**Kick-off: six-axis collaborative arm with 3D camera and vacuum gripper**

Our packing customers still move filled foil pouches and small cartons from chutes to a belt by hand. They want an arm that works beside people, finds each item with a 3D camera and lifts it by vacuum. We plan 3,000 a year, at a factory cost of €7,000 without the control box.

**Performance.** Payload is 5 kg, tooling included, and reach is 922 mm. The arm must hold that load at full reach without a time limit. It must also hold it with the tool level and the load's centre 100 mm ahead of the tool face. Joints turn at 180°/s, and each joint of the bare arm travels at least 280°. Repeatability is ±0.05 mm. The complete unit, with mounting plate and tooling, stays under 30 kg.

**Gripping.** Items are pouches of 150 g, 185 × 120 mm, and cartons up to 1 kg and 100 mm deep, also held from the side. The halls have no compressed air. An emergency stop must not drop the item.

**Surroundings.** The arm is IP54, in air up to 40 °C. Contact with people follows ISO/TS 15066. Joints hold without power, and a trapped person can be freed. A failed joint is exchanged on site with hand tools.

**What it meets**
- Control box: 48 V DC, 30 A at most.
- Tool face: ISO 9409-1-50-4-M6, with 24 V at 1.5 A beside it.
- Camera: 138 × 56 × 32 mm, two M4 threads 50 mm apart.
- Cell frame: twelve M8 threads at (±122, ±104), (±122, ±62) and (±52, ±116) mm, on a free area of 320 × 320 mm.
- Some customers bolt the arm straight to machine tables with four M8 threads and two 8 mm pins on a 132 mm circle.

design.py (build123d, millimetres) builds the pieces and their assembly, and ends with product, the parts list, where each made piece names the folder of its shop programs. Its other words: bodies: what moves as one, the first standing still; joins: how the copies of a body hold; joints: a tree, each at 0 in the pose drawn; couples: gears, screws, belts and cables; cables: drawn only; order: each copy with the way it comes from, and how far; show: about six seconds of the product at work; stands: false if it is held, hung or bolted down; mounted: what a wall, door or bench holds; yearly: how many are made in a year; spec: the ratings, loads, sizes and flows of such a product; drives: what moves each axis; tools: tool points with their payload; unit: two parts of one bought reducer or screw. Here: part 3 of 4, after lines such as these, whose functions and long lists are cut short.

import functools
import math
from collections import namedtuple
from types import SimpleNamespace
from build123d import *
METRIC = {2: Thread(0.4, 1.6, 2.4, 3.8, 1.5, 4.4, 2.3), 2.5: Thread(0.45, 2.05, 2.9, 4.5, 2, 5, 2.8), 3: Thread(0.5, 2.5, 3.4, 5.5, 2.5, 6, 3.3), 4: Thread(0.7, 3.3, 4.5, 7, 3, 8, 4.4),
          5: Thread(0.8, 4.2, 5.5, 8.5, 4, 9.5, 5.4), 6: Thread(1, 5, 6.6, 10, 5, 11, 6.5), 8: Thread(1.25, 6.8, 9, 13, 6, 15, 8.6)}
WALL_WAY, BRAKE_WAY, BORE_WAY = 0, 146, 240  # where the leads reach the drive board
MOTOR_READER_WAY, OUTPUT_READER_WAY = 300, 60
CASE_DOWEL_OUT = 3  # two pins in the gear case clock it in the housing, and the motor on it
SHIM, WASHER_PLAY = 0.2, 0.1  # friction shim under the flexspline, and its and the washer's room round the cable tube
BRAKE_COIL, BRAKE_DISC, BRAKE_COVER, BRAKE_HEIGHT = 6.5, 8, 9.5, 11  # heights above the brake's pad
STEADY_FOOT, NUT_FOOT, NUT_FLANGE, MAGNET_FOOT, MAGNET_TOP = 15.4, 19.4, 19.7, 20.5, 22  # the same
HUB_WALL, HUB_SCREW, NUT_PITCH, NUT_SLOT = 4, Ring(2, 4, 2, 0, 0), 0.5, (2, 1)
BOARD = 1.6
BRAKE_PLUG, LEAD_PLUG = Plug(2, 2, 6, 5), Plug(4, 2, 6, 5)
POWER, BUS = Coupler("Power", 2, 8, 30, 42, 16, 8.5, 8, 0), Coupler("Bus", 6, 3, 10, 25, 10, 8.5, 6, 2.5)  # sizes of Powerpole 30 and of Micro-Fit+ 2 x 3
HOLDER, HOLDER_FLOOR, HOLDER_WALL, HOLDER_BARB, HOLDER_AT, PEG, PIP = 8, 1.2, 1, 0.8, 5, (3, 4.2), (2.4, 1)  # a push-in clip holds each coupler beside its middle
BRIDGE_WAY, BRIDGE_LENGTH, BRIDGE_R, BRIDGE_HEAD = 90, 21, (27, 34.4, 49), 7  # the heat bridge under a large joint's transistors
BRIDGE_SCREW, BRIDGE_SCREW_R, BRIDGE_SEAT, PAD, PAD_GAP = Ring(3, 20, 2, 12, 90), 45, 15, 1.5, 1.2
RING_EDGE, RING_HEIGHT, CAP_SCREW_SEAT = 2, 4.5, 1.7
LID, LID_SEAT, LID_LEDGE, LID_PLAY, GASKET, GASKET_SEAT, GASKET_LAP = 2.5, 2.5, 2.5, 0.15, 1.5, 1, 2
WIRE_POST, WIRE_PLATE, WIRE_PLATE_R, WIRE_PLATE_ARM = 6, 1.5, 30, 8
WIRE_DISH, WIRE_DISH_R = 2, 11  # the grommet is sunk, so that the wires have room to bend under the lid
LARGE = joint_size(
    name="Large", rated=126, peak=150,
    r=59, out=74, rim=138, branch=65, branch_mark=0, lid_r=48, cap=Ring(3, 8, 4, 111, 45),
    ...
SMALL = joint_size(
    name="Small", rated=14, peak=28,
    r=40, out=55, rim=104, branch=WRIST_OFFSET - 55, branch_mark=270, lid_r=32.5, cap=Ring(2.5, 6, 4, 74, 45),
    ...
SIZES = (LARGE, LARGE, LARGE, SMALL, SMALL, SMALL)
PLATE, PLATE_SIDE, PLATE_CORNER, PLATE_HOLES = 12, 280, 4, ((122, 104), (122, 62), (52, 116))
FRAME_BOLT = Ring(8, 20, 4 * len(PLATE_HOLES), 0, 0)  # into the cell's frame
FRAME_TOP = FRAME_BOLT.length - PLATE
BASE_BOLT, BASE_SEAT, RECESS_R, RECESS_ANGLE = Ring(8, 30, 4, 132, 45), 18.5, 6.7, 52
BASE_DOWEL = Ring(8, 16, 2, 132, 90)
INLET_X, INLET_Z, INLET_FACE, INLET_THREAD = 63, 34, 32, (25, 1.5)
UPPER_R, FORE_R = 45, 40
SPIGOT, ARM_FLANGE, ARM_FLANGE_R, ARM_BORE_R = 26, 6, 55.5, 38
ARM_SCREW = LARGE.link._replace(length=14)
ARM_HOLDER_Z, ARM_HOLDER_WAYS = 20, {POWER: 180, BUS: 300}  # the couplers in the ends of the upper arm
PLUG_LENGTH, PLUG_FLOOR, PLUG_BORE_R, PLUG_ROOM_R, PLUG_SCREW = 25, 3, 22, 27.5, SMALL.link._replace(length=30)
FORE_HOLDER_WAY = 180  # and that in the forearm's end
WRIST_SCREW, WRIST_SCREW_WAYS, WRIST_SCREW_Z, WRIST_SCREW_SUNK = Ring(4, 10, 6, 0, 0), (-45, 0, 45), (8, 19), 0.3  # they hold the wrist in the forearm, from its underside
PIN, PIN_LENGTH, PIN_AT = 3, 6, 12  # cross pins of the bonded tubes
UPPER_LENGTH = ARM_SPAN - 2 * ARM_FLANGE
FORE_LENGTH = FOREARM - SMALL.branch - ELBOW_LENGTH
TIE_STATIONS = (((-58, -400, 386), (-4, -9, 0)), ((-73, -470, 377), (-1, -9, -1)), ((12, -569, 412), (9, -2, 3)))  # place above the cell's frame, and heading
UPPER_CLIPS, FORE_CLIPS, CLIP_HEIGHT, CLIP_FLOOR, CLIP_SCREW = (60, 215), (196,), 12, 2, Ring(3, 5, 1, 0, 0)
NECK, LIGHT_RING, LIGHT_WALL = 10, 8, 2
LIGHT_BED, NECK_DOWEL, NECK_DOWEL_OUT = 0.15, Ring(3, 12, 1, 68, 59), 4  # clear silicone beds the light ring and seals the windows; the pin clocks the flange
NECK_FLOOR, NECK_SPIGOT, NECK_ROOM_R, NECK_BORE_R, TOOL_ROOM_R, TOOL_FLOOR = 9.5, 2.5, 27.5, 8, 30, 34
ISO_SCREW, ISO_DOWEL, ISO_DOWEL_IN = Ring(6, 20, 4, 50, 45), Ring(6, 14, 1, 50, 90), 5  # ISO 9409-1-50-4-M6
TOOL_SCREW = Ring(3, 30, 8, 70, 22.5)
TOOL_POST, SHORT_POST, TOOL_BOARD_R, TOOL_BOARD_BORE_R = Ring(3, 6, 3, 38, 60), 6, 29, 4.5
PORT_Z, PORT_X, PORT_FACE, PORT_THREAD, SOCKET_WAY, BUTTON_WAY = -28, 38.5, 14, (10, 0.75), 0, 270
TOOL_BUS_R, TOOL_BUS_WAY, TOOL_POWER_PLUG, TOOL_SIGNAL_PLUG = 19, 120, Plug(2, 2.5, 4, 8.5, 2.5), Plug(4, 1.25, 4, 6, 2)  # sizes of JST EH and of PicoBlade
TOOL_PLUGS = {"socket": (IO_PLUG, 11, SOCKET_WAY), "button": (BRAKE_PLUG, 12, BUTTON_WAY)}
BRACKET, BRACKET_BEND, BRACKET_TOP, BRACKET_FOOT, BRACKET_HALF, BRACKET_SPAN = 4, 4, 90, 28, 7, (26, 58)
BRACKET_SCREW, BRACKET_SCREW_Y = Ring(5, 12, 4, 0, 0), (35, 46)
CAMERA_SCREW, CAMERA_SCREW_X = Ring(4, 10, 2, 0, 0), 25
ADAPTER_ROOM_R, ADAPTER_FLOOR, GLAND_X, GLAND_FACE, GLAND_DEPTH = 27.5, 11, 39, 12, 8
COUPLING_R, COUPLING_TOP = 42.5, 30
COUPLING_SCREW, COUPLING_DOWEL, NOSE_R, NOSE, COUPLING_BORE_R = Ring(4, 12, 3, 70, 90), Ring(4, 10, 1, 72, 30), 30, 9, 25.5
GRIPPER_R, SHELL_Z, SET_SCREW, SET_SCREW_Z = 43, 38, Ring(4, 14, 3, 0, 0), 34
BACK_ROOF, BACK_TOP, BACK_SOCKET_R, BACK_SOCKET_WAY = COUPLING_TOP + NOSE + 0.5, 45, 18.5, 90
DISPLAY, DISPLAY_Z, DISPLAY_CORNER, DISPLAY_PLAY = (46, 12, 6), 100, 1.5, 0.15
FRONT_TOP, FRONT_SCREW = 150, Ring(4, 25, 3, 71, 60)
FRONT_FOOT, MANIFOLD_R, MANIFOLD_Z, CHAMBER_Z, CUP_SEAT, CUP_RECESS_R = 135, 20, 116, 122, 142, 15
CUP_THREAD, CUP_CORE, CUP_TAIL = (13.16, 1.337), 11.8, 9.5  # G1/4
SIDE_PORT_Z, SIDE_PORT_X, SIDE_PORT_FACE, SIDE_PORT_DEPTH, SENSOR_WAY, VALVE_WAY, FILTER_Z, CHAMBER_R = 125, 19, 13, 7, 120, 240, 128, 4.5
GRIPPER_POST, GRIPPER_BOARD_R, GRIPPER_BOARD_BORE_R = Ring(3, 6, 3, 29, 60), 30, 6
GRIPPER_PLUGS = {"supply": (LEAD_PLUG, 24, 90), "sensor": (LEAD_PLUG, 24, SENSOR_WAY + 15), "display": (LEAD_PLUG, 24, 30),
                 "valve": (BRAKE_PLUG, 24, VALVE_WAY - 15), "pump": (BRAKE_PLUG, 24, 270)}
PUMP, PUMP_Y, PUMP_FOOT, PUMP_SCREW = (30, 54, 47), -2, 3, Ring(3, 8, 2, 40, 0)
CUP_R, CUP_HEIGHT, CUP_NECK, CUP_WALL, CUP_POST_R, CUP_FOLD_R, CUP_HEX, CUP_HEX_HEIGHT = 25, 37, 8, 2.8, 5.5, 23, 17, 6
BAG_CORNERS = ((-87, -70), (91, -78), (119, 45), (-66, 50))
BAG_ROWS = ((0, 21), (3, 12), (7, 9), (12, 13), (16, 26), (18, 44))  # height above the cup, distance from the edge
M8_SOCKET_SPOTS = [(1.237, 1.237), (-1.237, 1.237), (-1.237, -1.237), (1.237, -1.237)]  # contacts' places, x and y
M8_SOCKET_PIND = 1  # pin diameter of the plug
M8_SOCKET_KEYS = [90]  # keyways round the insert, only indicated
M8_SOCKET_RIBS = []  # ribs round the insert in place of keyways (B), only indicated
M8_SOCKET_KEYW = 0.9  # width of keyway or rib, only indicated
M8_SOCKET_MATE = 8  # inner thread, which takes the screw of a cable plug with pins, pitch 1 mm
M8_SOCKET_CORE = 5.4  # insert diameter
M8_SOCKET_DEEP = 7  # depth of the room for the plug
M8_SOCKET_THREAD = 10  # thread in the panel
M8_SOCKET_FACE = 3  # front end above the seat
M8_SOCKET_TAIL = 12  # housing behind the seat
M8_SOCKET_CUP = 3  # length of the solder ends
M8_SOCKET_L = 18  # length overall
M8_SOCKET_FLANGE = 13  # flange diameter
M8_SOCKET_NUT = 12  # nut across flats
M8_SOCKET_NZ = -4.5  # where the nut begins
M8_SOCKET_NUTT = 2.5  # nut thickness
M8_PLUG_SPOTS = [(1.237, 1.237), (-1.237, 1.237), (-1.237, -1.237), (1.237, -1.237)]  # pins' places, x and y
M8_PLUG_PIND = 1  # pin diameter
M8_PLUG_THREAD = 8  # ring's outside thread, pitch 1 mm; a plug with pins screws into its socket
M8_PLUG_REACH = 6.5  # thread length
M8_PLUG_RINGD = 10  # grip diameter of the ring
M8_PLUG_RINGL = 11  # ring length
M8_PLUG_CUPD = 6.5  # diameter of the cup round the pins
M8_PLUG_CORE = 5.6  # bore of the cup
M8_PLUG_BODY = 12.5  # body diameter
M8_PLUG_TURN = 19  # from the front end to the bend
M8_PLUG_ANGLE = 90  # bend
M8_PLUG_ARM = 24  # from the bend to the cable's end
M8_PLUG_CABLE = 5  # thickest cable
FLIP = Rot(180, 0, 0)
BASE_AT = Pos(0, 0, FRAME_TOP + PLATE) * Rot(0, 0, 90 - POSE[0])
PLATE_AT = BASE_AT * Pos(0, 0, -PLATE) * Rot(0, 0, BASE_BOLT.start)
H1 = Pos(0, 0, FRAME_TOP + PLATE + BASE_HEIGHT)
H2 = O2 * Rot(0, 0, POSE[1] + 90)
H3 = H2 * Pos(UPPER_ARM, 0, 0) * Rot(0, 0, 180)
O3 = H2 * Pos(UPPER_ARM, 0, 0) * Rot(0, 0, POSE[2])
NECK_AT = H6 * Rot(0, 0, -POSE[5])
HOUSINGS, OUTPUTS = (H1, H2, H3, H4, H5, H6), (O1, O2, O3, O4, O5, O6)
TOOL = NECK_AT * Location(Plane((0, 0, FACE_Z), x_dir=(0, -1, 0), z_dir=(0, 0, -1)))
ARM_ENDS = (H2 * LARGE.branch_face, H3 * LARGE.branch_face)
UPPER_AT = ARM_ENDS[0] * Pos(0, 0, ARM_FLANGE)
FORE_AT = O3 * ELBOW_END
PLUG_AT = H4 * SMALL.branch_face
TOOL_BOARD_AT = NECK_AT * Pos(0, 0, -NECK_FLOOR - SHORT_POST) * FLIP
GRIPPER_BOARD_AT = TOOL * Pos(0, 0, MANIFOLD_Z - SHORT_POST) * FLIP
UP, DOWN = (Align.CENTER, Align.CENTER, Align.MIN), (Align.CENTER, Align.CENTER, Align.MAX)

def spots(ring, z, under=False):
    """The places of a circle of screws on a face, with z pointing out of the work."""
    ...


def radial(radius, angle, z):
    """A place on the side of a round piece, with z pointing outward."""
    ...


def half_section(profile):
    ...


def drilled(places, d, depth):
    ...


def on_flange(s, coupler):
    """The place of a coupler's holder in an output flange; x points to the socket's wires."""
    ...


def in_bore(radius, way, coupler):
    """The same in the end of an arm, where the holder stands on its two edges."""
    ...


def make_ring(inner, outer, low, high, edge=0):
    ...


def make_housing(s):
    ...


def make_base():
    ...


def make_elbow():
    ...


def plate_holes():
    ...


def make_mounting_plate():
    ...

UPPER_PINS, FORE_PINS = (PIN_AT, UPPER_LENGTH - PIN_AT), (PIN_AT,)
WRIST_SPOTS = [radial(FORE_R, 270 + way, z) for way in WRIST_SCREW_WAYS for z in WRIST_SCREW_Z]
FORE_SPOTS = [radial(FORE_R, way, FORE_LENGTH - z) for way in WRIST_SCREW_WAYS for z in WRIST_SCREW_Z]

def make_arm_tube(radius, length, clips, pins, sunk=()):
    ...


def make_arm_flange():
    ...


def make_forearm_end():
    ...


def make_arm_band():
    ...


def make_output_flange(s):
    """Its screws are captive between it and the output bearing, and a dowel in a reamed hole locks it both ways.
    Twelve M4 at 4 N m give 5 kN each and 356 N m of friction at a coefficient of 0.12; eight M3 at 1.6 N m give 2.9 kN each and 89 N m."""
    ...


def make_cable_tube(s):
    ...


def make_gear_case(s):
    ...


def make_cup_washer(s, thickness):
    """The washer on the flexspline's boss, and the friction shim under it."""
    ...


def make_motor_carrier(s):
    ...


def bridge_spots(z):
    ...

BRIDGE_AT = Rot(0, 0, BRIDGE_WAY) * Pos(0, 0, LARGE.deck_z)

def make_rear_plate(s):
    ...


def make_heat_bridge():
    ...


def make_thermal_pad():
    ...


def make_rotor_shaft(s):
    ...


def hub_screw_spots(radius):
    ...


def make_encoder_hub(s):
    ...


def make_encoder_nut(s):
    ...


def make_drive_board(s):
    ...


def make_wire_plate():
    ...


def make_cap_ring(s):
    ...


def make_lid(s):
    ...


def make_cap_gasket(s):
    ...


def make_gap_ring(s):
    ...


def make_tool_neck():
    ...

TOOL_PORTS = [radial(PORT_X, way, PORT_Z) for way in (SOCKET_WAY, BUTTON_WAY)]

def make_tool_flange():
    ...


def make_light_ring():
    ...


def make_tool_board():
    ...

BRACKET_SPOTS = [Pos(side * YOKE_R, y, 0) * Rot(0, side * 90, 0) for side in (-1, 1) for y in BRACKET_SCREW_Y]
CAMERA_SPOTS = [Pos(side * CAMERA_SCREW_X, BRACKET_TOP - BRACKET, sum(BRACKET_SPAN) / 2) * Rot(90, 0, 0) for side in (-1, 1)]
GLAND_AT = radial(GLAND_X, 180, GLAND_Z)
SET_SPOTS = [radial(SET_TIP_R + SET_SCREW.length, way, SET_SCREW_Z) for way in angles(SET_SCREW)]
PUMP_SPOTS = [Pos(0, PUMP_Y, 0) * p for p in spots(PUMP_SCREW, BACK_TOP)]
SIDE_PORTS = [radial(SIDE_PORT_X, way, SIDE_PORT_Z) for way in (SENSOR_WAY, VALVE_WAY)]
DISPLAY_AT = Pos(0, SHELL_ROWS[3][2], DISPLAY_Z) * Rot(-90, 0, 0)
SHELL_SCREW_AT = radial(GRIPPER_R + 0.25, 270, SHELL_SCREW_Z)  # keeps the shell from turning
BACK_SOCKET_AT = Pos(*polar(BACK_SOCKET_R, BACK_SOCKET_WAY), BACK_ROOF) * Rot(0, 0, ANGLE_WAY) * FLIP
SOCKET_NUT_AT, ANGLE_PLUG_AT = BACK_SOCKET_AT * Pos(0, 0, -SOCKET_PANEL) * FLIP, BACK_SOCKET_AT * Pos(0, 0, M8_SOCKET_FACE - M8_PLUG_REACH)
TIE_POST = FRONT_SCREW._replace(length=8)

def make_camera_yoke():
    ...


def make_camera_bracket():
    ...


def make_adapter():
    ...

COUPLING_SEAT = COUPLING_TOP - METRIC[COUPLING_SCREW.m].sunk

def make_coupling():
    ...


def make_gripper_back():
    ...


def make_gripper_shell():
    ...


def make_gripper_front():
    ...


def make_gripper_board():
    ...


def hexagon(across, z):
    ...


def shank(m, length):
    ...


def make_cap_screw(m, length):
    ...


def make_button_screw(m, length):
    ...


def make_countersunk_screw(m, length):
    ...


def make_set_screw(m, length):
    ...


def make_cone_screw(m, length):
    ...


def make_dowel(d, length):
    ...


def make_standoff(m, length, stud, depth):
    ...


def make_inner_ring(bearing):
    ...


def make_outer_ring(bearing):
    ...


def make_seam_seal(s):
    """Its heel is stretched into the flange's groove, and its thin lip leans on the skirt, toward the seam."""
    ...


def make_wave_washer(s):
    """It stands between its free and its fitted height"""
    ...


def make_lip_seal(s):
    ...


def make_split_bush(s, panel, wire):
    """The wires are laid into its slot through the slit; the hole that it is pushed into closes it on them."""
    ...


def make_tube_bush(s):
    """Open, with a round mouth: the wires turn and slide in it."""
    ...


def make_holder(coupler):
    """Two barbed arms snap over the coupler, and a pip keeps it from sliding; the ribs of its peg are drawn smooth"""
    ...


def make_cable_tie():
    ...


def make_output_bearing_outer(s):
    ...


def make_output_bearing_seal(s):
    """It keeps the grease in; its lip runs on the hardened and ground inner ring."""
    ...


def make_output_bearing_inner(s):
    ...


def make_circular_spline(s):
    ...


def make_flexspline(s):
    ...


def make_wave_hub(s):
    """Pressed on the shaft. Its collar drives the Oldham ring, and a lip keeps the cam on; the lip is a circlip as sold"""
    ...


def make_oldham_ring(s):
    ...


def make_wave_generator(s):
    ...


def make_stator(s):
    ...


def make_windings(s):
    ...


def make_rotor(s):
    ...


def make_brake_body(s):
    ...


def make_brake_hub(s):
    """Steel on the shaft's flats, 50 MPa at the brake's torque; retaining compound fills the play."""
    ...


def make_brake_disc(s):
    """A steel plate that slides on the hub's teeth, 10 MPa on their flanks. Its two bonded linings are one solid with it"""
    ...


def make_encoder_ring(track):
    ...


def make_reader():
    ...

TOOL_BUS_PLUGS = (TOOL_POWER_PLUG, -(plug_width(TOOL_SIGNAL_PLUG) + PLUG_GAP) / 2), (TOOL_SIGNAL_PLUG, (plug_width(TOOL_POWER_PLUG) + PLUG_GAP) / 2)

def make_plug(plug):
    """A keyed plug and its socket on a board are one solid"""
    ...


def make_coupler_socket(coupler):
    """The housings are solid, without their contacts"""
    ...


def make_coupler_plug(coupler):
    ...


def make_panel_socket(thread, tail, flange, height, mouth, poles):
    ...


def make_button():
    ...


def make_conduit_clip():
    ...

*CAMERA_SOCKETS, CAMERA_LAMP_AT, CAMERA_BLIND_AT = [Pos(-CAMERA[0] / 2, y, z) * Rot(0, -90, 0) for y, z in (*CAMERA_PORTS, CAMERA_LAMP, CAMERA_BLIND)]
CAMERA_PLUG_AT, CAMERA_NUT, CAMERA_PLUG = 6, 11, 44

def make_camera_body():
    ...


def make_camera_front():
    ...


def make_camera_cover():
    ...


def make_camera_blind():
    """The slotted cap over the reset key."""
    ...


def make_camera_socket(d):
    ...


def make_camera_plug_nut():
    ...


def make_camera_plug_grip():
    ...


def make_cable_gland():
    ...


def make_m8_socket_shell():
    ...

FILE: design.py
def make_m8_socket_insert():
    with BuildPart() as insert:
        with Locations((0, 0, -M8_SOCKET_TAIL)):
            Cylinder(M8_SOCKET_MATE / 2 - 0.03, M8_SOCKET_TAIL + M8_SOCKET_FACE - M8_SOCKET_DEEP, align=(Align.CENTER, Align.CENTER, Align.MIN))
            Cylinder(M8_SOCKET_CORE / 2, M8_SOCKET_TAIL + M8_SOCKET_FACE - 0.5, align=(Align.CENTER, Align.CENTER, Align.MIN))
        for turn in M8_SOCKET_KEYS:  # keyways of the coding
            with Locations(Location((0, 0, M8_SOCKET_FACE), (0, 0, turn)) * Location((M8_SOCKET_CORE / 2, 0, 0))):
                Box(0.7, M8_SOCKET_KEYW, 2 * M8_SOCKET_DEEP, mode=Mode.SUBTRACT)
        for turn in M8_SOCKET_RIBS:  # coding B has a rib instead, so that no A plug enters
            with Locations(Location((0, 0, M8_SOCKET_FACE - 0.5 - M8_SOCKET_DEEP / 2), (0, 0, turn)) * Location((M8_SOCKET_CORE / 2, 0, 0))):
                Box(1.2, M8_SOCKET_KEYW, M8_SOCKET_DEEP)
        with Locations(*M8_SOCKET_SPOTS):
            Cylinder(M8_SOCKET_PIND / 2 + 0.23, 3 * M8_SOCKET_L, mode=Mode.SUBTRACT)
    return insert.part

def make_m8_socket_contacts():
    with BuildPart() as contacts:
        with BuildSketch(Plane.XY.offset(-M8_SOCKET_TAIL - M8_SOCKET_CUP)):
            with Locations(*M8_SOCKET_SPOTS):
                Circle(M8_SOCKET_PIND / 2 + 0.2)
        extrude(amount=M8_SOCKET_L - 0.8)
        for z, depth in ((M8_SOCKET_FACE - 0.8, -M8_SOCKET_DEEP), (-M8_SOCKET_TAIL - M8_SOCKET_CUP, M8_SOCKET_CUP - 0.8)):  # for the plug's pins, and for the solder
            with BuildSketch(Plane.XY.offset(z)):
                with Locations(*M8_SOCKET_SPOTS):
                    Circle(M8_SOCKET_PIND / 2 + 0.02)
            extrude(amount=depth, mode=Mode.SUBTRACT)
    return contacts.part


def make_m8_socket_nut():
    with BuildPart() as nut:
        with BuildSketch(Plane.XY.offset(M8_SOCKET_NZ)):
            RegularPolygon(M8_SOCKET_NUT / 2, 6, major_radius=False)
            Circle(M8_SOCKET_THREAD / 2 + 0.04, mode=Mode.SUBTRACT)
        extrude(amount=M8_SOCKET_NUTT)
    return nut.part


def make_m8_plug_body():
    arm = Location((0, 0, M8_PLUG_TURN), (0, M8_PLUG_ANGLE, 0))
    with BuildPart() as body:
        with Locations((0, 0, 0.4)):
            Cylinder(M8_PLUG_CUPD / 2, M8_PLUG_RINGL + 1, align=(Align.CENTER, Align.CENTER, Align.MIN))
        with Locations((0, 0, M8_PLUG_RINGL + 0.1)):
            Cylinder(M8_PLUG_BODY / 2, M8_PLUG_TURN - M8_PLUG_RINGL - 0.1, align=(Align.CENTER, Align.CENTER, Align.MIN))
        with Locations((0, 0, M8_PLUG_TURN)):
            Sphere(M8_PLUG_BODY / 2)  # the elbow, hidden in a straight plug
        with BuildSketch(Plane(arm)):
            Circle(M8_PLUG_BODY / 2)
        extrude(amount=M8_PLUG_ARM - 10)
        with BuildSketch(Plane(arm * Location((0, 0, M8_PLUG_ARM - 10)))):
            Circle(M8_PLUG_BODY / 2 - 0.8)
            with PolarLocations(M8_PLUG_BODY / 2 - 0.8, 12):  # the gland nut's grip
                Circle(0.7, mode=Mode.SUBTRACT)
        extrude(amount=10)
        with BuildSketch(Plane(arm * Location((0, 0, M8_PLUG_ARM)))):
            Circle(M8_PLUG_CABLE / 2)
        extrude(amount=-12, mode=Mode.SUBTRACT)
        with BuildSketch():
            Circle(M8_PLUG_CORE / 2)
        extrude(amount=M8_PLUG_REACH + 0.5, mode=Mode.SUBTRACT)
        with Locations((0, M8_PLUG_CORE / 2, 0.4)):  # the key
            Box(0.7, 0.5, M8_PLUG_REACH + 0.5, align=(Align.CENTER, Align.CENTER, Align.MIN))
        with Locations(*M8_PLUG_SPOTS):
            Cylinder(M8_PLUG_PIND / 2 + 0.03, 2 * M8_PLUG_RINGL, mode=Mode.SUBTRACT)
    return body.part


def make_m8_plug_ring():
    with BuildPart() as ring:
        Cylinder(M8_PLUG_THREAD / 2, M8_PLUG_RINGL, align=(Align.CENTER, Align.CENTER, Align.MIN))
        chamfer(ring.faces().sort_by(Axis.Z)[0].edges(), 0.4)
        with BuildSketch(Plane.XY.offset(M8_PLUG_REACH)):
            Circle(M8_PLUG_RINGD / 2)
            with PolarLocations(M8_PLUG_RINGD / 2, 24):
                Rectangle(0.7, 0.7, mode=Mode.SUBTRACT)
        extrude(amount=M8_PLUG_RINGL - M8_PLUG_REACH)
        Cylinder(M8_PLUG_CUPD / 2 + 0.1, 3 * M8_PLUG_RINGL, mode=Mode.SUBTRACT)
    return ring.part


def make_m8_plug_pins():
    with BuildPart() as pins:
        with BuildSketch(Plane.XY.offset(1.5)):
            with Locations(*M8_PLUG_SPOTS):
                Circle(M8_PLUG_PIND / 2)
        extrude(amount=M8_PLUG_RINGL - 1.5)
        chamfer(pins.faces().group_by(Axis.Z)[0].edges(), 0.2 * M8_PLUG_PIND)
    return pins.part


def barb(z):
    """A tail for a hose of 4 mm bore."""
    return [(2, z), (2, z + 4), (2.4, z + 4), (1.7, z + 7), (0, z + 7)]


def make_pump():
    width, depth, height = PUMP
    with BuildPart() as pump:
        with Locations((0, PUMP_Y, 0)):
            Box(PUMP_SCREW.pcd + 8, 16, PUMP_FOOT, align=UP)
            Cylinder(width / 2 - 0.5, height - 20, align=UP)  # motor
        with BuildSketch(Plane.XY.offset(height)):  # two diaphragm heads
            with Locations((0, PUMP_Y)):
                RectangleRounded(width, depth, 5)
        extrude(amount=-22)
        revolve(half_section([(0, height), *barb(height)]), Axis.Z)
        drilled([(0, 0, height + 7)], 2.6, 12)
        drilled([Pos(0, 0, -BACK_TOP) * EXHAUST_AT], 5, 6)
        drilled([Pos(0, PUMP_Y, 0) * p for p in spots(PUMP_SCREW, PUMP_FOOT)], METRIC[PUMP_SCREW.m].clear, PUMP_FOOT)
    return pump.part


EXHAUST_AT = Pos(PUMP[0] / 2, PUMP_Y, BACK_TOP + PUMP[2] - 9) * Rot(0, 90, 0)


def make_screw_in_unit(d, length):
    """Valve, sensor or silencer with an M5 port."""
    with BuildPart() as unit:
        extrude(hexagon(8, 0), 3)
        revolve(half_section([*shank(5, 4.5), (2.5, 3), (d / 2, 3), (d / 2, length, 0.8), (0, length)]), Axis.Z)
        drilled([(0, 0, 3)], 2.5, 8)
    return unit.part


def make_display():
    with BuildPart() as display:
        with BuildSketch():
            RectangleRounded(*DISPLAY[:2], DISPLAY_CORNER)
        extrude(amount=-DISPLAY[2])
    return display.part


def make_hose_barb():
    with BuildPart() as fitting:
        extrude(hexagon(8, 0), 4)
        revolve(half_section([*shank(5, 4.5), (2.5, 4), *barb(4)]), Axis.Z)
        drilled([(0, 0, 11)], 2.6, 16)
    return fitting.part


def make_cup_fitting():
    with BuildPart() as fitting:
        extrude(hexagon(CUP_HEX, 0), -CUP_HEX_HEIGHT)
        revolve(half_section([(0, 0), (CUP_THREAD[0] / 2, 0), (CUP_THREAD[0] / 2, CUP_TAIL, 0.8), (0, CUP_TAIL)]), Axis.Z)
        Cylinder(CUP_POST_R, CUP_HEX_HEIGHT + CUP_NECK, align=DOWN)
        Hole(3)
    return fitting.part


def make_suction_cup():
    neck, fold = CUP_POST_R + CUP_WALL, (CUP_HEIGHT - CUP_NECK) / 1.6
    outside = [(neck, 0), (neck, CUP_NECK), (CUP_FOLD_R, CUP_NECK + 0.45 * fold), (CUP_FOLD_R, CUP_NECK + 0.55 * fold), (neck + 6, CUP_NECK + fold), (CUP_R, CUP_HEIGHT)]
    with BuildPart() as cup:
        revolve(half_section([(r - wall, -CUP_HEX_HEIGHT - z) for wall, side in ((0, outside), (CUP_WALL, outside[::-1])) for r, z in side]), Axis.Z)
    return cup.part


def bag_section(z, inset):
    with BuildSketch(Plane.XY.offset(z)) as sketch:
        Polygon(*BAG_CORNERS, align=None)
        if inset:
            offset(amount=-inset, kind=Kind.INTERSECTION)
        fillet(sketch.vertices(), 4 + inset / 5)
    return sketch.sketch


def make_bag():
    with BuildPart() as bag:
        loft([bag_section(*row) for row in BAG_ROWS])
        extrude(bag_section(BAG_ROWS[2][0], 0), 0.4, both=True)  # sealed edge
    return bag.part


# ================================================================ placing
def housed(s, piece, *places):
    """A copy at each place in the three housings of a size."""
    return [frame * place * piece for frame, size in zip(HOUSINGS, SIZES) if size is s for place in places or [Pos()]]


def driven(s, piece, *places):
    """The same on the three outputs."""
    return [frame * place * piece for frame, size in zip(OUTPUTS, SIZES) if size is s for place in places or [Pos()]]


def placed(frame, piece, *places):
    return [frame * place * piece for place in places]


def screws(ring, z, under=False):
    return make_cap_screw(ring.m, ring.length), *spots(ring, z, under)


def dowels(ring):
    return make_dowel(ring.m, ring.length), *spots(ring, -ring.length / 2)


def level(z):
    return Pos(0, 0, z)


def hub_set_screws(s):
    return make_set_screw(*HUB_SCREW[:2]), *[level(s.plate_top) * spot for spot in hub_screw_spots(s.flats / 2 + HUB_SCREW.length)]


def case_dowels(s):
    ring = s.case_dowel
    return make_dowel(ring.m, ring.length), *spots(ring, s.case_z - CASE_DOWEL_OUT), *spots(ring, s.carrier_z + CASE_DOWEL_OUT - ring.length)


def on_circle(radius, way, z, lane=0):
    return Rot(0, 0, way) * Pos(radius, lane, z)


def plugged(s, plug, way):
    return make_plug(plug), on_circle(s.plug_r - plug.length / 2, way, s.board_top)


def readers(s):
    return [(sum(s.outer_track) / 2, MOTOR_READER_WAY), (sum(s.inner_track) / 2, OUTPUT_READER_WAY)]


def hung(board_at, plug, radius, way, lane=0):
    """A plug on a board that lies face down."""
    return board_at * on_circle(radius, -way, BOARD, lane) * make_plug(plug)


def tool_bus_plug(plug, lane):
    return hung(TOOL_BOARD_AT, plug, TOOL_BUS_R, TOOL_BUS_WAY, lane)


def holder_places(coupler):
    """Where couplers of a kind are held, and how far each one's middle lies before its holder: in the output flanges, and in the arms at the branches of J2, J3 and J4."""
    flanges = {f"flange {j + 1}": (OUTPUTS[j] * on_flange(SIZES[j], coupler), -HOLDER_AT) for j in range(2 if coupler is POWER else 5)}
    arms = {f"branch {j + 2}": (end * in_bore(ARM_BORE_R, ARM_HOLDER_WAYS[coupler], coupler), HOLDER_AT) for j, end in enumerate(ARM_ENDS)}
    return flanges | arms | ({"branch 4": (PLUG_AT * in_bore(PLUG_ROOM_R, FORE_HOLDER_WAY, BUS), HOLDER_AT)} if coupler is BUS else {})


HOLDERS = {coupler: [place for place, _ in holder_places(coupler).values()] for coupler in (POWER, BUS)}
COUPLERS = {coupler: {name: place * Pos(middle, 0, HOLDER_FLOOR + coupler.height / 2) for name, (place, middle) in holder_places(coupler).items()} for coupler in (POWER, BUS)}
WIRE_PLATE_Z = LARGE.board_top + WIRE_POST
GROMMET_AT = on_circle(0, BORE_WAY, WIRE_PLATE_Z - WIRE_DISH)
CLIPS = [*[UPPER_AT * radial(UPPER_R, 0, z) for z in UPPER_CLIPS], *[FORE_AT * radial(FORE_R, 0, z) for z in FORE_CLIPS]]
PINS = [frame * radial(radius - PIN_LENGTH - 0.1, 0, z) for frame, radius, pins in ((UPPER_AT, UPPER_R, UPPER_PINS), (FORE_AT, FORE_R, FORE_PINS)) for z in pins]
TIES = [Location(Plane((x, y, FRAME_TOP + z), x_dir=Vector(heading).cross(Vector(0, 0, -1)), z_dir=heading)) for (x, y, z), heading in TIE_STATIONS]
CUP_LIP = CUP_SEAT + CUP_HEX_HEIGHT + CUP_HEIGHT

if __name__ == "__main__":
    assembly = Compound(children=[
        PLATE_AT * make_mounting_plate(),  # Mounting plate-1
        *placed(PLATE_AT, make_cap_screw(*FRAME_BOLT[:2]), *[Pos(x, y, PLATE) for x, y in plate_holes()]),  # Frame bolt
        *placed(BASE_AT, *dowels(BASE_DOWEL)),  # Base dowel
        BASE_AT * make_base(),  # Base-1
        *placed(BASE_AT, *screws(BASE_BOLT, BASE_SEAT)),  # Base bolt
        BASE_AT * radial(INLET_X, 0, INLET_Z) * make_panel_socket(INLET_THREAD[0], 12, 30, 14, 22, 6),  # Base socket-1
        *housed(LARGE, make_housing(LARGE)),  # Large housing
        *driven(LARGE, make_output_flange(LARGE)),  # Large output flange
        *driven(LARGE, *screws(LARGE.link, LARGE.link_seat)),  # Large flange screw
        *driven(LARGE, *dowels(LARGE.dowel)),  # Large flange dowel
        *driven(LARGE, make_seam_seal(LARGE), level(LARGE.groove_z)),  # Large seam seal
        *driven(LARGE, make_gap_ring(LARGE)),  # Large gap ring
        *driven(LARGE, make_cable_tube(LARGE)),  # Large cable tube
        *housed(LARGE, make_output_bearing_outer(LARGE)),  # Large output bearing outer
        *housed(LARGE, make_output_bearing_seal(LARGE)),  # Large output bearing seal
        *driven(LARGE, make_output_bearing_inner(LARGE)),  # Large output bearing inner
        *housed(LARGE, *screws(LARGE.race, LARGE.race_seat, True)),  # Large race screw
        *driven(LARGE, *screws(LARGE.hub, LARGE.hub_seat)),  # Large hub screw
        *housed(LARGE, make_gear_case(LARGE)),  # Large gear case
        *housed(LARGE, *case_dowels(LARGE)),  # Large case dowel
        *driven(LARGE, make_cup_washer(LARGE, SHIM), level(LARGE.web_z - SHIM)),  # Large friction shim
        *driven(LARGE, make_flexspline(LARGE)),  # Large flexspline
        *driven(LARGE, make_cup_washer(LARGE, LARGE.washer), level(LARGE.web_z + LARGE.boss)),  # Large cup washer
        *driven(LARGE, *screws(LARGE.cup, LARGE.cup_seat)),  # Large cup screw
        *housed(LARGE, make_circular_spline(LARGE)),  # Large circular spline
        *housed(LARGE, *screws(LARGE.spline, LARGE.gear_top)),  # Large spline screw
        *housed(LARGE, make_wave_generator(LARGE)),  # Large wave generator
        *housed(LARGE, make_oldham_ring(LARGE)),  # Large Oldham ring
        *housed(LARGE, make_wave_hub(LARGE)),  # Large wave hub
        *housed(LARGE, make_motor_carrier(LARGE)),  # Large motor carrier
        *housed(LARGE, make_lip_seal(LARGE), level(LARGE.seal_z)),  # Large lip seal
        *housed(LARGE, make_outer_ring(LARGE.bearing), level(LARGE.front_z), level(LARGE.rear_z)),  # Large rotor bearing outer
        *housed(LARGE, make_inner_ring(LARGE.bearing), level(LARGE.front_z), level(LARGE.rear_z)),  # Large rotor bearing inner
        *housed(LARGE, make_stator(LARGE)),  # Large stator
        *housed(LARGE, make_windings(LARGE)),  # Large windings
        *housed(LARGE, make_rotor(LARGE)),  # Large rotor
        *housed(LARGE, make_rotor_shaft(LARGE)),  # Large rotor shaft
        *housed(LARGE, make_wave_washer(LARGE), level(LARGE.wave_z)),  # Large wave washer
        *housed(LARGE, make_rear_plate(LARGE)),  # Large rear plate
        *housed(LARGE, *screws(LARGE.plate, LARGE.deck_z)),  # Large plate screw
        *housed(LARGE, *screws(LARGE.tie, LARGE.deck_z)),  # Large tie screw
        *housed(LARGE, make_brake_body(LARGE), level(LARGE.plate_top)),  # Large brake body
        *housed(LARGE, make_brake_disc(LARGE), level(LARGE.plate_top)),  # Large brake disc
        *housed(LARGE, make_brake_hub(LARGE), level(LARGE.plate_top)),  # Large brake hub
        *housed(LARGE, *screws(LARGE.brake, LARGE.plate_top + BRAKE_HEIGHT)),  # Large brake screw
        *housed(LARGE, make_encoder_hub(LARGE), level(LARGE.plate_top)),  # Large encoder hub
        *housed(LARGE, *hub_set_screws(LARGE)),  # Large encoder screw
        *housed(LARGE, make_outer_ring(LARGE.steady), level(LARGE.plate_top + STEADY_FOOT)),  # Large tube bearing outer
        *driven(LARGE, make_inner_ring(LARGE.steady), level(LARGE.plate_top + STEADY_FOOT)),  # Large tube bearing inner
        *housed(LARGE, make_encoder_ring(LARGE.outer_track), level(LARGE.plate_top)),  # Large motor encoder ring
        *driven(LARGE, make_encoder_nut(LARGE), level(LARGE.plate_top)),  # Large encoder nut
        *driven(LARGE, make_encoder_ring(LARGE.inner_track), level(LARGE.plate_top)),  # Large output encoder ring
        *housed(LARGE, make_reader(), *[on_circle(*at, LARGE.board_z) for at in readers(LARGE)]),  # Large encoder reader
        *housed(LARGE, make_standoff(3, LARGE.post_height, 6, 6), *spots(LARGE.post, LARGE.deck_z)),  # Large board standoff
        *housed(LARGE, make_heat_bridge(), BRIDGE_AT),  # Large heat bridge
        *housed(LARGE, make_cap_screw(*BRIDGE_SCREW[:2]), *[BRIDGE_AT * spot for spot in bridge_spots(BRIDGE_SEAT)]),  # Large bridge screw
        *housed(LARGE, make_thermal_pad(), BRIDGE_AT),  # Large thermal pad
        *housed(LARGE, make_drive_board(LARGE), level(LARGE.board_z)),  # Large drive board
        *housed(LARGE, *plugged(LARGE, LARGE.motor_plug, LARGE.motor_way)),  # Large phase plug
        *housed(LARGE, *plugged(LARGE, BRAKE_PLUG, BRAKE_WAY)),  # Large coil plug
        *housed(LARGE, make_standoff(3, WIRE_POST, 6, 4.5), *spots(LARGE.post, LARGE.board_top)),  # Large plate standoff
        *housed(LARGE, make_wire_plate(), level(WIRE_PLATE_Z)),  # Large wire plate
        *placed(Pos(), make_split_bush(LARGE, WIRE_PLATE, LARGE.wire), *[at * GROMMET_AT for at in (H1, H2)]),  # Large grommet
        H3 * GROMMET_AT * make_split_bush(LARGE, WIRE_PLATE, SMALL.wire),  # Elbow grommet-1
        *driven(LARGE, make_tube_bush(LARGE)),  # Large tube bush
        *housed(LARGE, *screws(LARGE.post, WIRE_PLATE_Z + WIRE_PLATE)),  # Large board screw
        *housed(LARGE, make_cap_gasket(LARGE), level(LARGE.rim)),  # Large cap gasket
        *housed(LARGE, make_cap_ring(LARGE), level(LARGE.rim)),  # Large cap ring
        *housed(LARGE, make_lid(LARGE), level(LARGE.rim + LID_SEAT)),  # Large lid
        *housed(LARGE, make_button_screw(*LARGE.cap[:2]), *spots(LARGE.cap, LARGE.rim + CAP_SCREW_SEAT)),  # Large cap screw
        *housed(SMALL, make_housing(SMALL)),  # Small housing
        *driven(SMALL, make_output_flange(SMALL)),  # Small output flange
        *driven(SMALL, *screws(SMALL.link, SMALL.link_seat)),  # Small flange screw
        *driven(SMALL, *dowels(SMALL.dowel)),  # Small flange dowel
        *driven(SMALL, make_seam_seal(SMALL), level(SMALL.groove_z)),  # Small seam seal
        *driven(SMALL, make_gap_ring(SMALL)),  # Small gap ring
        *driven(SMALL, make_cable_tube(SMALL)),  # Small cable tube
        *housed(SMALL, make_output_bearing_outer(SMALL)),  # Small output bearing outer
        *housed(SMALL, make_output_bearing_seal(SMALL)),  # Small output bearing seal
        *driven(SMALL, make_output_bearing_inner(SMALL)),  # Small output bearing inner
        *housed(SMALL, *screws(SMALL.race, SMALL.race_seat, True)),  # Small race screw
        *driven(SMALL, *screws(SMALL.hub, SMALL.hub_seat)),  # Small hub screw
        *housed(SMALL, make_gear_case(SMALL)),  # Small gear case
        *housed(SMALL, *case_dowels(SMALL)),  # Small case dowel
        *driven(SMALL, make_cup_washer(SMALL, SHIM), level(SMALL.web_z - SHIM)),  # Small friction shim
        *driven(SMALL, make_flexspline(SMALL)),  # Small flexspline
        *driven(SMALL, make_cup_washer(SMALL, SMALL.washer), level(SMALL.web_z + SMALL.boss)),  # Small cup washer
        *driven(SMALL, *screws(SMALL.cup, SMALL.cup_seat)),  # Small cup screw
        *housed(SMALL, make_circular_spline(SMALL)),  # Small circular spline
        *housed(SMALL, *screws(SMALL.spline, SMALL.gear_top)),  # Small spline screw
        *housed(SMALL, make_wave_generator(SMALL)),  # Small wave generator
        *housed(SMALL, make_oldham_ring(SMALL)),  # Small Oldham ring
        *housed(SMALL, make_wave_hub(SMALL)),  # Small wave hub
        *housed(SMALL, make_motor_carrier(SMALL)),  # Small motor carrier
        *housed(SMALL, make_lip_seal(SMALL), level(SMALL.seal_z)),  # Small lip seal
        *housed(SMALL, make_outer_ring(SMALL.bearing), level(SMALL.front_z), level(SMALL.rear_z)),  # Small rotor bearing outer
        *housed(SMALL, make_inner_ring(SMALL.bearing), level(SMALL.front_z), level(SMALL.rear_z)),  # Small rotor bearing inner
        *housed(SMALL, make_stator(SMALL)),  # Small stator
        *housed(SMALL, make_windings(SMALL)),  # Small windings
        *housed(SMALL, make_rotor(SMALL)),  # Small rotor
        *housed(SMALL, make_rotor_shaft(SMALL)),  # Small rotor shaft
        *housed(SMALL, make_wave_washer(SMALL), level(SMALL.wave_z)),  # Small wave washer
        *housed(SMALL, make_rear_plate(SMALL)),  # Small rear plate
        *housed(SMALL, *screws(SMALL.plate, SMALL.deck_z)),  # Small plate screw
        *housed(SMALL, *screws(SMALL.tie, SMALL.deck_z)),  # Small tie screw
        *housed(SMALL, make_brake_body(SMALL), level(SMALL.plate_top)),  # Small brake body
        *housed(SMALL, make_brake_disc(SMALL), level(SMALL.plate_top)),  # Small brake disc
        *housed(SMALL, make_brake_hub(SMALL), level(SMALL.plate_top)),  # Small brake hub
        *housed(SMALL, *screws(SMALL.brake, SMALL.plate_top + BRAKE_HEIGHT)),  # Small brake screw
        *housed(SMALL, make_encoder_hub(SMALL), level(SMALL.plate_top)),  # Small encoder hub
        *housed(SMALL, *hub_set_screws(SMALL)),  # Small encoder screw
        *housed(SMALL, make_outer_ring(SMALL.steady), level(SMALL.plate_top + STEADY_FOOT)),  # Small tube bearing outer
        *driven(SMALL, make_inner_ring(SMALL.steady), level(SMALL.plate_top + STEADY_FOOT)),  # Small tube bearing inner
        *housed(SMALL, make_encoder_ring(SMALL.outer_track), level(SMALL.plate_top)),  # Small motor encoder ring
        *driven(SMALL, make_encoder_nut(SMALL), level(SMALL.plate_top)),  # Small encoder nut
        *driven(SMALL, make_encoder_ring(SMALL.inner_track), level(SMALL.plate_top)),  # Small output encoder ring
        *housed(SMALL, make_reader(), *[on_circle(*at, SMALL.board_z) for at in readers(SMALL)]),  # Small encoder reader
        *housed(SMALL, make_standoff(3, SMALL.post_height, 6, 6), *spots(SMALL.post, SMALL.deck_z)),  # Small board standoff
        *housed(SMALL, make_drive_board(SMALL), level(SMALL.board_z)),  # Small drive board
        *housed(SMALL, *plugged(SMALL, SMALL.motor_plug, SMALL.motor_way)),  # Small phase plug
        *housed(SMALL, *plugged(SMALL, BRAKE_PLUG, BRAKE_WAY)),  # Small coil plug
        *housed(SMALL, make_split_bush(SMALL, BOARD, SMALL.wire), on_circle(0, BORE_WAY, SMALL.board_z)),  # Small board bush
        *driven(SMALL, make_tube_bush(SMALL)),  # Small tube bush
        *housed(SMALL, *screws(SMALL.post, SMALL.board_top)),  # Small board screw
        *housed(SMALL, make_cap_gasket(SMALL), level(SMALL.rim)),  # Small cap gasket
        *housed(SMALL, make_cap_ring(SMALL), level(SMALL.rim)),  # Small cap ring
        *housed(SMALL, make_lid(SMALL), level(SMALL.rim + LID_SEAT)),  # Small lid
        *housed(SMALL, make_button_screw(*SMALL.cap[:2]), *spots(SMALL.cap, SMALL.rim + CAP_SCREW_SEAT)),  # Small cap screw
        UPPER_AT * make_arm_tube(UPPER_R, UPPER_LENGTH, UPPER_CLIPS, UPPER_PINS),  # Upper arm tube-1
        *placed(Pos(), make_arm_flange(), *ARM_ENDS),  # Arm flange
        *placed(Pos(), make_arm_band(), *ARM_ENDS),  # Arm band
        *[screw for end in ARM_ENDS for screw in placed(end, *screws(ARM_SCREW, ARM_FLANGE))],  # Arm screw
        *[dowel for end in ARM_ENDS for dowel in placed(end, *dowels(LARGE.dowel))],  # Arm dowel
        O3 * make_elbow(),  # Elbow-1
        FORE_AT * make_arm_tube(FORE_R, FORE_LENGTH, FORE_CLIPS, FORE_PINS, FORE_SPOTS),  # Forearm tube-1
        PLUG_AT * make_forearm_end(),  # Forearm end-1
        *placed(PLUG_AT, *screws(PLUG_SCREW, PLUG_LENGTH)),  # Forearm screw
        *placed(PLUG_AT, make_countersunk_screw(*WRIST_SCREW[:2]), *[spot * level(-WRIST_SCREW_SUNK) for spot in WRIST_SPOTS]),  # Wrist screw
        *placed(PLUG_AT, *dowels(SMALL.dowel)),  # Forearm dowel
        *placed(Pos(), make_dowel(PIN, PIN_LENGTH), *PINS),  # Tube pin
        *placed(Pos(), make_holder(POWER), *HOLDERS[POWER]),  # Power clip
        *placed(Pos(), make_coupler_socket(POWER), *COUPLERS[POWER].values()),  # Power socket
        *placed(Pos(), make_coupler_plug(POWER), *COUPLERS[POWER].values()),  # Power plug
        *placed(Pos(), make_holder(BUS), *HOLDERS[BUS]),  # Bus clip
        *placed(Pos(), make_coupler_socket(BUS), *COUPLERS[BUS].values()),  # Bus socket
        *placed(Pos(), make_coupler_plug(BUS), *COUPLERS[BUS].values()),  # Bus plug
        *placed(Pos(), make_conduit_clip(), *CLIPS),  # Conduit clip
        *[clip * level(CLIP_FLOOR) * make_button_screw(*CLIP_SCREW[:2]) for clip in CLIPS],  # Clip screw
        *placed(Pos(), make_cable_tie(), *TIES),  # Cable tie
        NECK_AT * make_tool_neck(),  # Tool neck-1
        *placed(NECK_AT, make_dowel(*NECK_DOWEL[:2]), *spots(NECK_DOWEL, -NECK - NECK_DOWEL_OUT)),  # Neck dowel
        NECK_AT * level(LIGHT_BED - NECK - LIGHT_RING) * make_light_ring(),  # Light ring-1
        NECK_AT * make_tool_flange(),  # Tool flange-1
        *placed(NECK_AT, *screws(TOOL_SCREW, -TOOL_FLOOR, True)),  # Tool flange screw
        *placed(NECK_AT, make_standoff(3, SHORT_POST, 6, 4.5), *spots(TOOL_POST, -NECK_FLOOR, True)),  # Short standoff
        TOOL_BOARD_AT * make_tool_board(),  # Tool board-1
        *placed(TOOL_BOARD_AT, make_cap_screw(3, 5), *spots(TOOL_POST, BOARD)),  # Short board screw
        tool_bus_plug(*TOOL_BUS_PLUGS[0]),  # Small bus plug-1
        tool_bus_plug(*TOOL_BUS_PLUGS[1]),  # Small signal plug-1
        hung(TOOL_BOARD_AT, *TOOL_PLUGS["socket"]),  # Eight-pole plug-1
        hung(TOOL_BOARD_AT, *TOOL_PLUGS["button"]),  # Two-pole plug-1
        NECK_AT * TOOL_PORTS[0] * make_panel_socket(PORT_THREAD[0], 10, M8_SOCKET_FLANGE, M8_SOCKET_FACE, M8_SOCKET_MATE, 8),  # Tool socket-1
        NECK_AT * TOOL_PORTS[1] * make_button(),  # Teach button-1
        *placed(TOOL, make_dowel(ISO_DOWEL.m, ISO_DOWEL.length), *spots(ISO_DOWEL, -ISO_DOWEL_IN)),  # Tool dowel
        TOOL * make_camera_yoke(),  # Camera yoke-1
        TOOL * make_camera_bracket(),  # Camera bracket-1
        *[TOOL * spot * level(BRACKET) * make_cap_screw(*BRACKET_SCREW[:2]) for spot in BRACKET_SPOTS],  # Bracket screw
        TOOL * make_camera_body(),  # Camera body-1
        TOOL * make_camera_front(),  # Camera front-1
        TOOL * make_camera_cover(),  # Camera cover-1

        TOOL * CAMERA_LAMP_AT * make_ring(0, 1.5, 0, 1, 0.3),  # Camera status lens-1
        TOOL * CAMERA_BLIND_AT * make_camera_blind(),  # Camera reset cap-1
        TOOL * CAMERA_SOCKETS[0] * make_camera_socket(14),  # Camera network socket-1
        TOOL * CAMERA_SOCKETS[1] * make_camera_socket(8),  # Camera trigger socket-1
        TOOL * CAMERA_SOCKETS[0] * level(CAMERA_PLUG_AT) * make_camera_plug_nut(),  # Camera plug nut-1
        TOOL * CAMERA_SOCKETS[0] * level(CAMERA_PLUG_AT + CAMERA_NUT) * make_camera_plug_grip(),  # Camera plug grip-1
        *placed(TOOL, make_cap_screw(*CAMERA_SCREW[:2]), *CAMERA_SPOTS),  # Camera screw
        TOOL * make_adapter(),  # Adapter-1
        *placed(TOOL, *screws(ISO_SCREW, ADAPTER_FLOOR)),  # Adapter screw
        TOOL * GLAND_AT * make_cable_gland(),  # Cable gland-1
        TOOL * make_coupling(),  # Coupling-1
        *placed(TOOL, *screws(COUPLING_SCREW, COUPLING_SEAT)),  # Coupling screw
        *placed(TOOL * level(COUPLING_TOP), *dowels(COUPLING_DOWEL)),  # Coupling dowel
        TOOL * make_gripper_back(),  # Gripper back-1
        TOOL * BACK_SOCKET_AT * make_m8_socket_shell(),  # Gripper socket-1
        TOOL * BACK_SOCKET_AT * make_m8_socket_insert(),  # Gripper socket insert-1
        TOOL * BACK_SOCKET_AT * make_m8_socket_contacts(),  # Gripper socket contacts-1
        TOOL * BACK_SOCKET_AT * make_m8_socket_nut(),  # Gripper socket nut-1
        TOOL * ANGLE_PLUG_AT * make_m8_plug_ring(),  # Gripper plug nut-1
        TOOL * ANGLE_PLUG_AT * make_m8_plug_body(),  # Gripper plug grip-1
        TOOL * ANGLE_PLUG_AT * make_m8_plug_pins(),  # Gripper plug pins-1
        *placed(TOOL, make_cone_screw(*SET_SCREW[:2]), *SET_SPOTS),  # Gripper set screw
        *placed(TOOL, make_standoff(TIE_POST.m, FRONT_FOOT - BACK_TOP, TIE_POST.length, 12), *spots(TIE_POST, BACK_TOP)),  # Gripper post
        TOOL * level(BACK_TOP) * make_pump(),  # Vacuum pump-1
        *placed(TOOL * level(PUMP_FOOT), make_cap_screw(*PUMP_SCREW[:2]), *PUMP_SPOTS),  # Pump screw
        TOOL * EXHAUST_AT * make_screw_in_unit(8, 14),  # Silencer-1
        TOOL * make_ring(2, 3, BACK_TOP + PUMP[2] + 1, MANIFOLD_Z - 5),  # Vacuum hose-1
        TOOL * make_gripper_shell(),  # Gripper shell-1
        TOOL * SHELL_SCREW_AT * make_button_screw(3, 8),  # Shell screw-1
        TOOL * DISPLAY_AT * make_display(),  # Vacuum display-1
        TOOL * make_gripper_front(),  # Gripper front-1
        *placed(TOOL, make_countersunk_screw(*FRONT_SCREW[:2]), *spots(FRONT_SCREW, FRONT_TOP - 0.1)),  # Front screw
        TOOL * level(MANIFOLD_Z) * FLIP * make_hose_barb(),  # Hose barb-1
        TOOL * SIDE_PORTS[0] * make_screw_in_unit(10, 14),  # Vacuum sensor-1
        TOOL * SIDE_PORTS[1] * make_screw_in_unit(12, 18),  # Release valve-1
        TOOL * make_ring(0, 6.1, FILTER_Z, FILTER_Z + 2),  # Vacuum filter-1
        *placed(TOOL, make_standoff(3, SHORT_POST, 6, 4.5), *spots(GRIPPER_POST, MANIFOLD_Z, True)),  # Short standoff
        GRIPPER_BOARD_AT * make_gripper_board(),  # Gripper board-1
        *placed(GRIPPER_BOARD_AT, make_cap_screw(3, 5), *spots(GRIPPER_POST, BOARD)),  # Short board screw
        *[hung(GRIPPER_BOARD_AT, *GRIPPER_PLUGS[name]) for name in ("supply", "sensor", "display")],  # Four-pole plug
        *[hung(GRIPPER_BOARD_AT, *GRIPPER_PLUGS[name]) for name in ("valve", "pump")],  # Two-pole plug
        TOOL * level(CUP_SEAT) * FLIP * make_cup_fitting(),  # Suction cup fitting-1
        TOOL * level(CUP_SEAT) * FLIP * make_suction_cup(),  # Suction cup-1
        TOOL * level(CUP_LIP) * make_bag(),  # Bag-1
    ])


# ================================================================ product
LINKS = ("base", "shoulder", "upper arm", "forearm", "wrist 1", "wrist 2", "tool")
HOUSED_ON = ("shoulder", "upper arm", "upper arm", "forearm", "wrist 1", "wrist 2")
OUTPUT_ON = ("base", "shoulder", "forearm", "wrist 1", "wrist 2", "tool")
WHITE, ORANGE, ALLOY, CASTING = "#f1f0ea paint", "#e8551c plastic", "aluminium 6061-T6", "aluminium A356"
X, Y, Z = Vector(1, 0, 0), Vector(0, 1, 0), Vector(0, 0, 1)


def point(frame, *at):
    return [round(v, 3) for v in (frame * Pos(*at)).position]


def way(frame, along=Z):
    return [round(v, 6) for v in ((frame * Pos(along)).position - frame.position).normalized()]


def numbered(name, count, first=1):
    return [f"{name}-{first + k}" for k in range(count)]


def of(j, *names):
    """The copies of these pieces in joint j, which counts from 0."""
    s = SIZES[j]
    counts = {"flange screw": s.link.count, "race screw": s.race.count, "hub screw": s.hub.count, "cup screw": s.cup.count, "spline screw": s.spline.count, "tie screw": s.tie.count,
              "brake screw": s.brake.count, "cap screw": s.cap.count, "board standoff": s.post.count, "plate standoff": s.post.count, "board screw": s.post.count,
              "plate screw": s.plate.count, "bridge screw": BRIDGE_SCREW.count, "encoder screw": HUB_SCREW.count, "case dowel": 2, "rotor bearing outer": 2, "rotor bearing inner": 2,
              "encoder reader": 2}
    return [copy for name in names for copy in numbered(f"{s.name} {name}", counts.get(name, 1), j % 3 * counts.get(name, 1) + 1)]


def wire_grip(j):
    """J3's grommet grips the wrist's thinner wires."""
    return ["Elbow grommet-1"] if j == 2 else of(j, "grommet" if SIZES[j] is LARGE else "board bush")


def coupled(place, *parts):
    """Each coupler at a place: its frame, and the copies of these parts."""
    return [(found[place], [f"{coupler.name} {part}-{list(found).index(place) + 1}" for part in parts]) for coupler, found in COUPLERS.items() if place in found]


def made(name, material, finish, **more):
    return {name: {"folder": name.lower().replace(" ", "_"), "material": material, "finish": finish, **more}}


def unit(name, material, finish, grams, *threads, **more):
    return {"bought": name, "material": material, "finish": finish, "grams": grams, **({"threads": list(threads)} if threads else {}), **more}


def thread(male, d, pitch, depth, at=Pos()):
    return {"male": male, "d": d, "pitch": pitch, "from": point(at, 0, 0, 0), "to": point(at, 0, 0, -depth)}


def standard(norm, ring, **more):
    return {"bought": f"{norm} {'' if norm == 'ISO2338' else 'M'}{ring.m}x{ring.length}", **more}


def standoff(m, length, stud, depth, grams):
    pitch = METRIC[m].pitch
    return unit(f"male-female hexagon standoff M{m} x {length} + {stud}, {METRIC[m].head} across flats, brass", "brass", "brass", grams,
                thread(True, m, pitch, stud - 1.5 * pitch, level(-1.5 * pitch)), thread(False, m, pitch, depth, level(length)))


def connector(plug, amps, grams):
    return unit(f"keyed wire-to-board connector with plug, {plug.poles} poles, {plug.pitch} mm pitch, {amps} A", "pa66", "#e9e4d2 plastic", grams)


def split_bush(s, wire, grams):
    return unit(f"split rubber strain relief bush for a {2 * s.board_bore_r:g} mm hole, three wires of {wire} mm", "rubber NBR", "black rubber", grams)


def coupler_pieces(coupler, socket_grams, plug_grams, clip_grams):
    pair = f"keyed wire-to-wire connector pair with crimp contacts, {coupler.poles} poles, {coupler.pitch} mm pitch, {coupler.amps} A"
    return {f"{coupler.name} socket": unit(pair, "pa66", "black plastic", socket_grams), f"{coupler.name} plug": unit(pair, "pa66", "black plastic", plug_grams),
            f"{coupler.name} clip": unit(f"push-in connector clip {coupler.width} x {coupler.height} for a {PEG[0]} mm hole", "pa66", "#e9e4d2 plastic", clip_grams)}


def joint_pieces(s):
    def pick(large, small):
        return large if s is LARGE else small

    # Their makers supply these to order: the gears' bores, the motors' stacks, windings and rotor rings, and the sizes of output bearings, brakes and encoder rings
    gear = pick("strain wave reducer, high-torque cup component set 25 with Oldham hub, 100 to 1, 140 N m average, 204 N m peak, 369 N m momentary, bore 24",
                "strain wave reducer, high-torque cup component set 14 with Oldham hub, 100 to 1, 14 N m average, 36 N m peak, 70 N m momentary, bore 16")
    motor = pick("frameless torque motor 85 x 26, bore 51, 1.8 N m at 15 A, wound for 3000 rpm at 48 V", "frameless torque motor 50 x 8, bore 26, 0.25 N m at 2.4 A, wound for 3500 rpm at 48 V")
    rollers = f"bolted crossed roller bearing for cup gears, with lip seal, {2 * s.boss_bore_r:g} x {2 * s.race_r} x {s.race_width}, static {pick(24, 9)} kN"
    brake = f"thin spring-applied brake {pick(2, 0.4)} N m, 48 V {pick(8, 4)} W, toothed hub with bore {2 * s.end_r}, {2 * s.brake_r} x {BRAKE_HEIGHT}"
    steady = f"thin section ball bearing {s.steady.name}, sealed, {s.steady.bore} x {s.steady.outside} x {s.steady.width}"
    bought = {
        "flange screw": standard("ISO4762", s.link), "race screw": standard("ISO4762", s.race), "hub screw": standard("ISO4762", s.hub), "cup screw": standard("ISO4762", s.cup),
        "spline screw": standard("ISO4762", s.spline), "tie screw": standard("ISO4762", s.tie), "brake screw": standard("ISO4762", s.brake), "board screw": standard("ISO4762", s.post),
        "cap screw": standard("ISO7380", s.cap, finish="stainless steel"), "flange dowel": standard("ISO2338", s.dowel), "encoder screw": standard("ISO4026", HUB_SCREW),
        "plate screw": standard("ISO4762", s.plate), "case dowel": standard("ISO2338", s.case_dowel),
        "friction shim": unit(f"diamond-coated friction shim {2 * s.boss_r:g} x {SHIM}, coefficient 0.5", "steel", "nickel", pick(1.2, 0.4)),
        "wave washer": unit(f"wave spring washer for bearing {s.bearing.name}, {s.wave.outside} x {s.wave.bore} x {s.wave.width}, {pick(150, 60)} N", "spring steel", "bright steel", pick(1.2, 0.4), flexible=True),
        "seam seal": unit(f"rotary lip seal {2 * s.groove_r:g} x {2 * s.skirt_r:g} x {s.groove:g}, outside lip, PTFE for soft counterfaces", "PTFE", "#55575a plastic", pick(2, 1), flexible=True),
        "output bearing seal": unit(rollers, "rubber NBR", "black rubber", pick(1.5, 1)),
        "rotor bearing outer": {"bought": f"BEARING {s.bearing.name}"}, "rotor bearing inner": {"bought": f"BEARING {s.bearing.name}"},
        "tube bearing outer": unit(steady, "bearing steel", "ground steel", pick(2.6, 1.2)), "tube bearing inner": unit(steady, "bearing steel", "ground steel", pick(1.4, 0.7)),
        "output bearing outer": unit(rollers, "bearing steel", "ground steel", pick(365, 145)),
        "output bearing inner": unit(rollers, "bearing steel", "ground steel", pick(365, 120), *[thread(False, s.cup.m, METRIC[s.cup.m].pitch, s.cup_depth, at) for at in spots(s.cup, s.web_z)]),
        "circular spline": unit(gear, "cast iron", "grey steel", pick(190, 42)), "flexspline": unit(gear, "alloy steel", "bright steel", pick(84, 17)),
        "wave generator": unit(gear, "bearing steel", "bright steel", pick(142, 24)), "Oldham ring": unit(gear, "hardened steel", "steel", pick(7, 5)), "wave hub": unit(gear, "steel", "steel", pick(22, 13)),
        "lip seal": unit(f"rotary shaft seal {s.seal.bore} x {s.seal.outside} x {s.seal.width}, type G, nbr", "rubber NBR", "black rubber", pick(2.3, 1.3)),
        "stator": unit(motor, "laminated silicon steel", "steel", pick(364, 40)), "windings": unit(motor, "copper, potted", "copper", pick(190, 43)),  # the copper in the slots counts with the stack
        "rotor": unit(motor, "steel ring with neodymium magnets", "nickel", pick(203, 33)),
        "brake body": unit(brake, "steel", "blackened steel", pick(215, 95)), "brake disc": unit(brake, "steel, lined on both faces", "#6b5540 paint", pick(11, 3.5)),
        "brake hub": unit(brake, "hardened steel", "steel", pick(6, 4.5)),
        "motor encoder ring": unit(f"magnetic encoder ring {2 * s.outer_track[1]}, axial, absolute 17 bit", "steel with rubber magnet", "#33302e plastic", pick(6, 3)),
        "output encoder ring": unit(f"magnetic encoder ring {2 * s.inner_track[1]:.0f}, axial, absolute 19 bit", "steel with rubber magnet", "#33302e plastic", pick(4, 2)),
        "encoder reader": unit("magnetic encoder reader, surface mount, SSI, 3.3 V", "epoxy", "black plastic", 0.1),
        "board standoff": standoff(3, s.post_height, 6, 6, pick(4.9, 5.5)),
        "tube bush": unit(f"open nylon cable bush for a {2 * s.tube_bore_r:g} mm bore", "pa66", "black plastic", pick(0.5, 0.3)),
        "phase plug": connector(s.motor_plug, pick(20, 5), pick(3, 0.5)), "coil plug": connector(BRAKE_PLUG, 5, 0.3)}
    own = (("housing", CASTING, WHITE), ("output flange", "aluminium 7075-T6", "aluminium"), ("gap ring", "acetal (POM)", "#55575a plastic"), ("cable tube", "stainless steel 304", "stainless steel"),
           ("gear case", ALLOY, "aluminium"), ("cup washer", "steel C45", "blackened steel"), ("motor carrier", ALLOY, "aluminium"), ("rotor shaft", "alloy steel 42CrMo4", "steel"),
           ("rear plate", ALLOY, "aluminium"), ("encoder hub", ALLOY, "aluminium"), ("encoder nut", "aluminium 7075-T6", "aluminium"), ("drive board", "FR4", "green"),
           ("cap gasket", "foam", "black rubber"),  # closed-cell EPDM
           ("cap ring", "ABS", ORANGE), ("lid", "PC", "#f6f5f0 plastic"))
    pieces = {f"{s.name} {name}": entry for name, entry in bought.items()}
    for name, material, finish in own:
        pieces |= made(f"{s.name} {name}", material, finish)
    for name, male, top in (("cable tube", True, s.plate_top + MAGNET_TOP), ("encoder nut", False, MAGNET_TOP)):
        pieces[f"{s.name} {name}"]["threads"] = [thread(male, s.steady.bore, NUT_PITCH, MAGNET_TOP - NUT_FOOT, level(top))]
    return pieces


CAMERA_UNIT, CORDSET = "time-of-flight 3D camera with colour sensor, Power over Ethernet 48 V 10 W", "M12 X-coded network cordset, straight"
SUCTION_CUP, ANGLE_PLUG = "bellows suction cup 50 mm, 1.5 folds, silicone, G1/4 male, 66 N", "circular cable plug M8 A, 4 pins, angled, 30 V, 3 A"
BACK_SOCKET = "circular connector M8 A, 4 pins, panel, front mount, 30 V, 3 A"
PIECES = {
    **joint_pieces(LARGE), **joint_pieces(SMALL),
    "Large grommet": split_bush(LARGE, LARGE.wire, 0.9), "Elbow grommet": split_bush(LARGE, SMALL.wire, 1), "Small board bush": split_bush(SMALL, SMALL.wire, 0.4),
    **coupler_pieces(POWER, 5, 6, 0.4), **coupler_pieces(BUS, 1.2, 1.8, 0.3), "Small bus plug": connector(TOOL_POWER_PLUG, 3, 0.4), "Small signal plug": connector(TOOL_SIGNAL_PLUG, 1.5, 0.3),
    **made("Large heat bridge", "aluminium 6063-T6", "aluminium"), "Large bridge screw": standard("ISO4762", BRIDGE_SCREW),
    "Large thermal pad": unit(f"insulating thermal pad {BRIDGE_LENGTH} x {BRIDGE_R[2] - BRIDGE_R[0]} x {PAD}, 3 W/mK, adhesive on one face", "silicone", "#8f9fb0 plastic", 2),
    **made("Mounting plate", ALLOY, "#8b8e92 paint"), **made("Base", CASTING, WHITE), **made("Large wire plate", "aluminium 5052-H32", "aluminium"),
    **made("Upper arm tube", ALLOY, WHITE), **made("Arm flange", ALLOY, "aluminium"), **made("Arm band", "rubber EPDM", "#80858f plastic"),
    **made("Elbow", CASTING, WHITE), **made("Forearm tube", ALLOY, WHITE), **made("Forearm end", ALLOY, "aluminium"),
    **made("Tool neck", ALLOY, "aluminium"), **made("Light ring", "PC", "#dfeaf0 plastic"), **made("Tool flange", ALLOY, "aluminium"), **made("Tool board", "FR4", "green"),
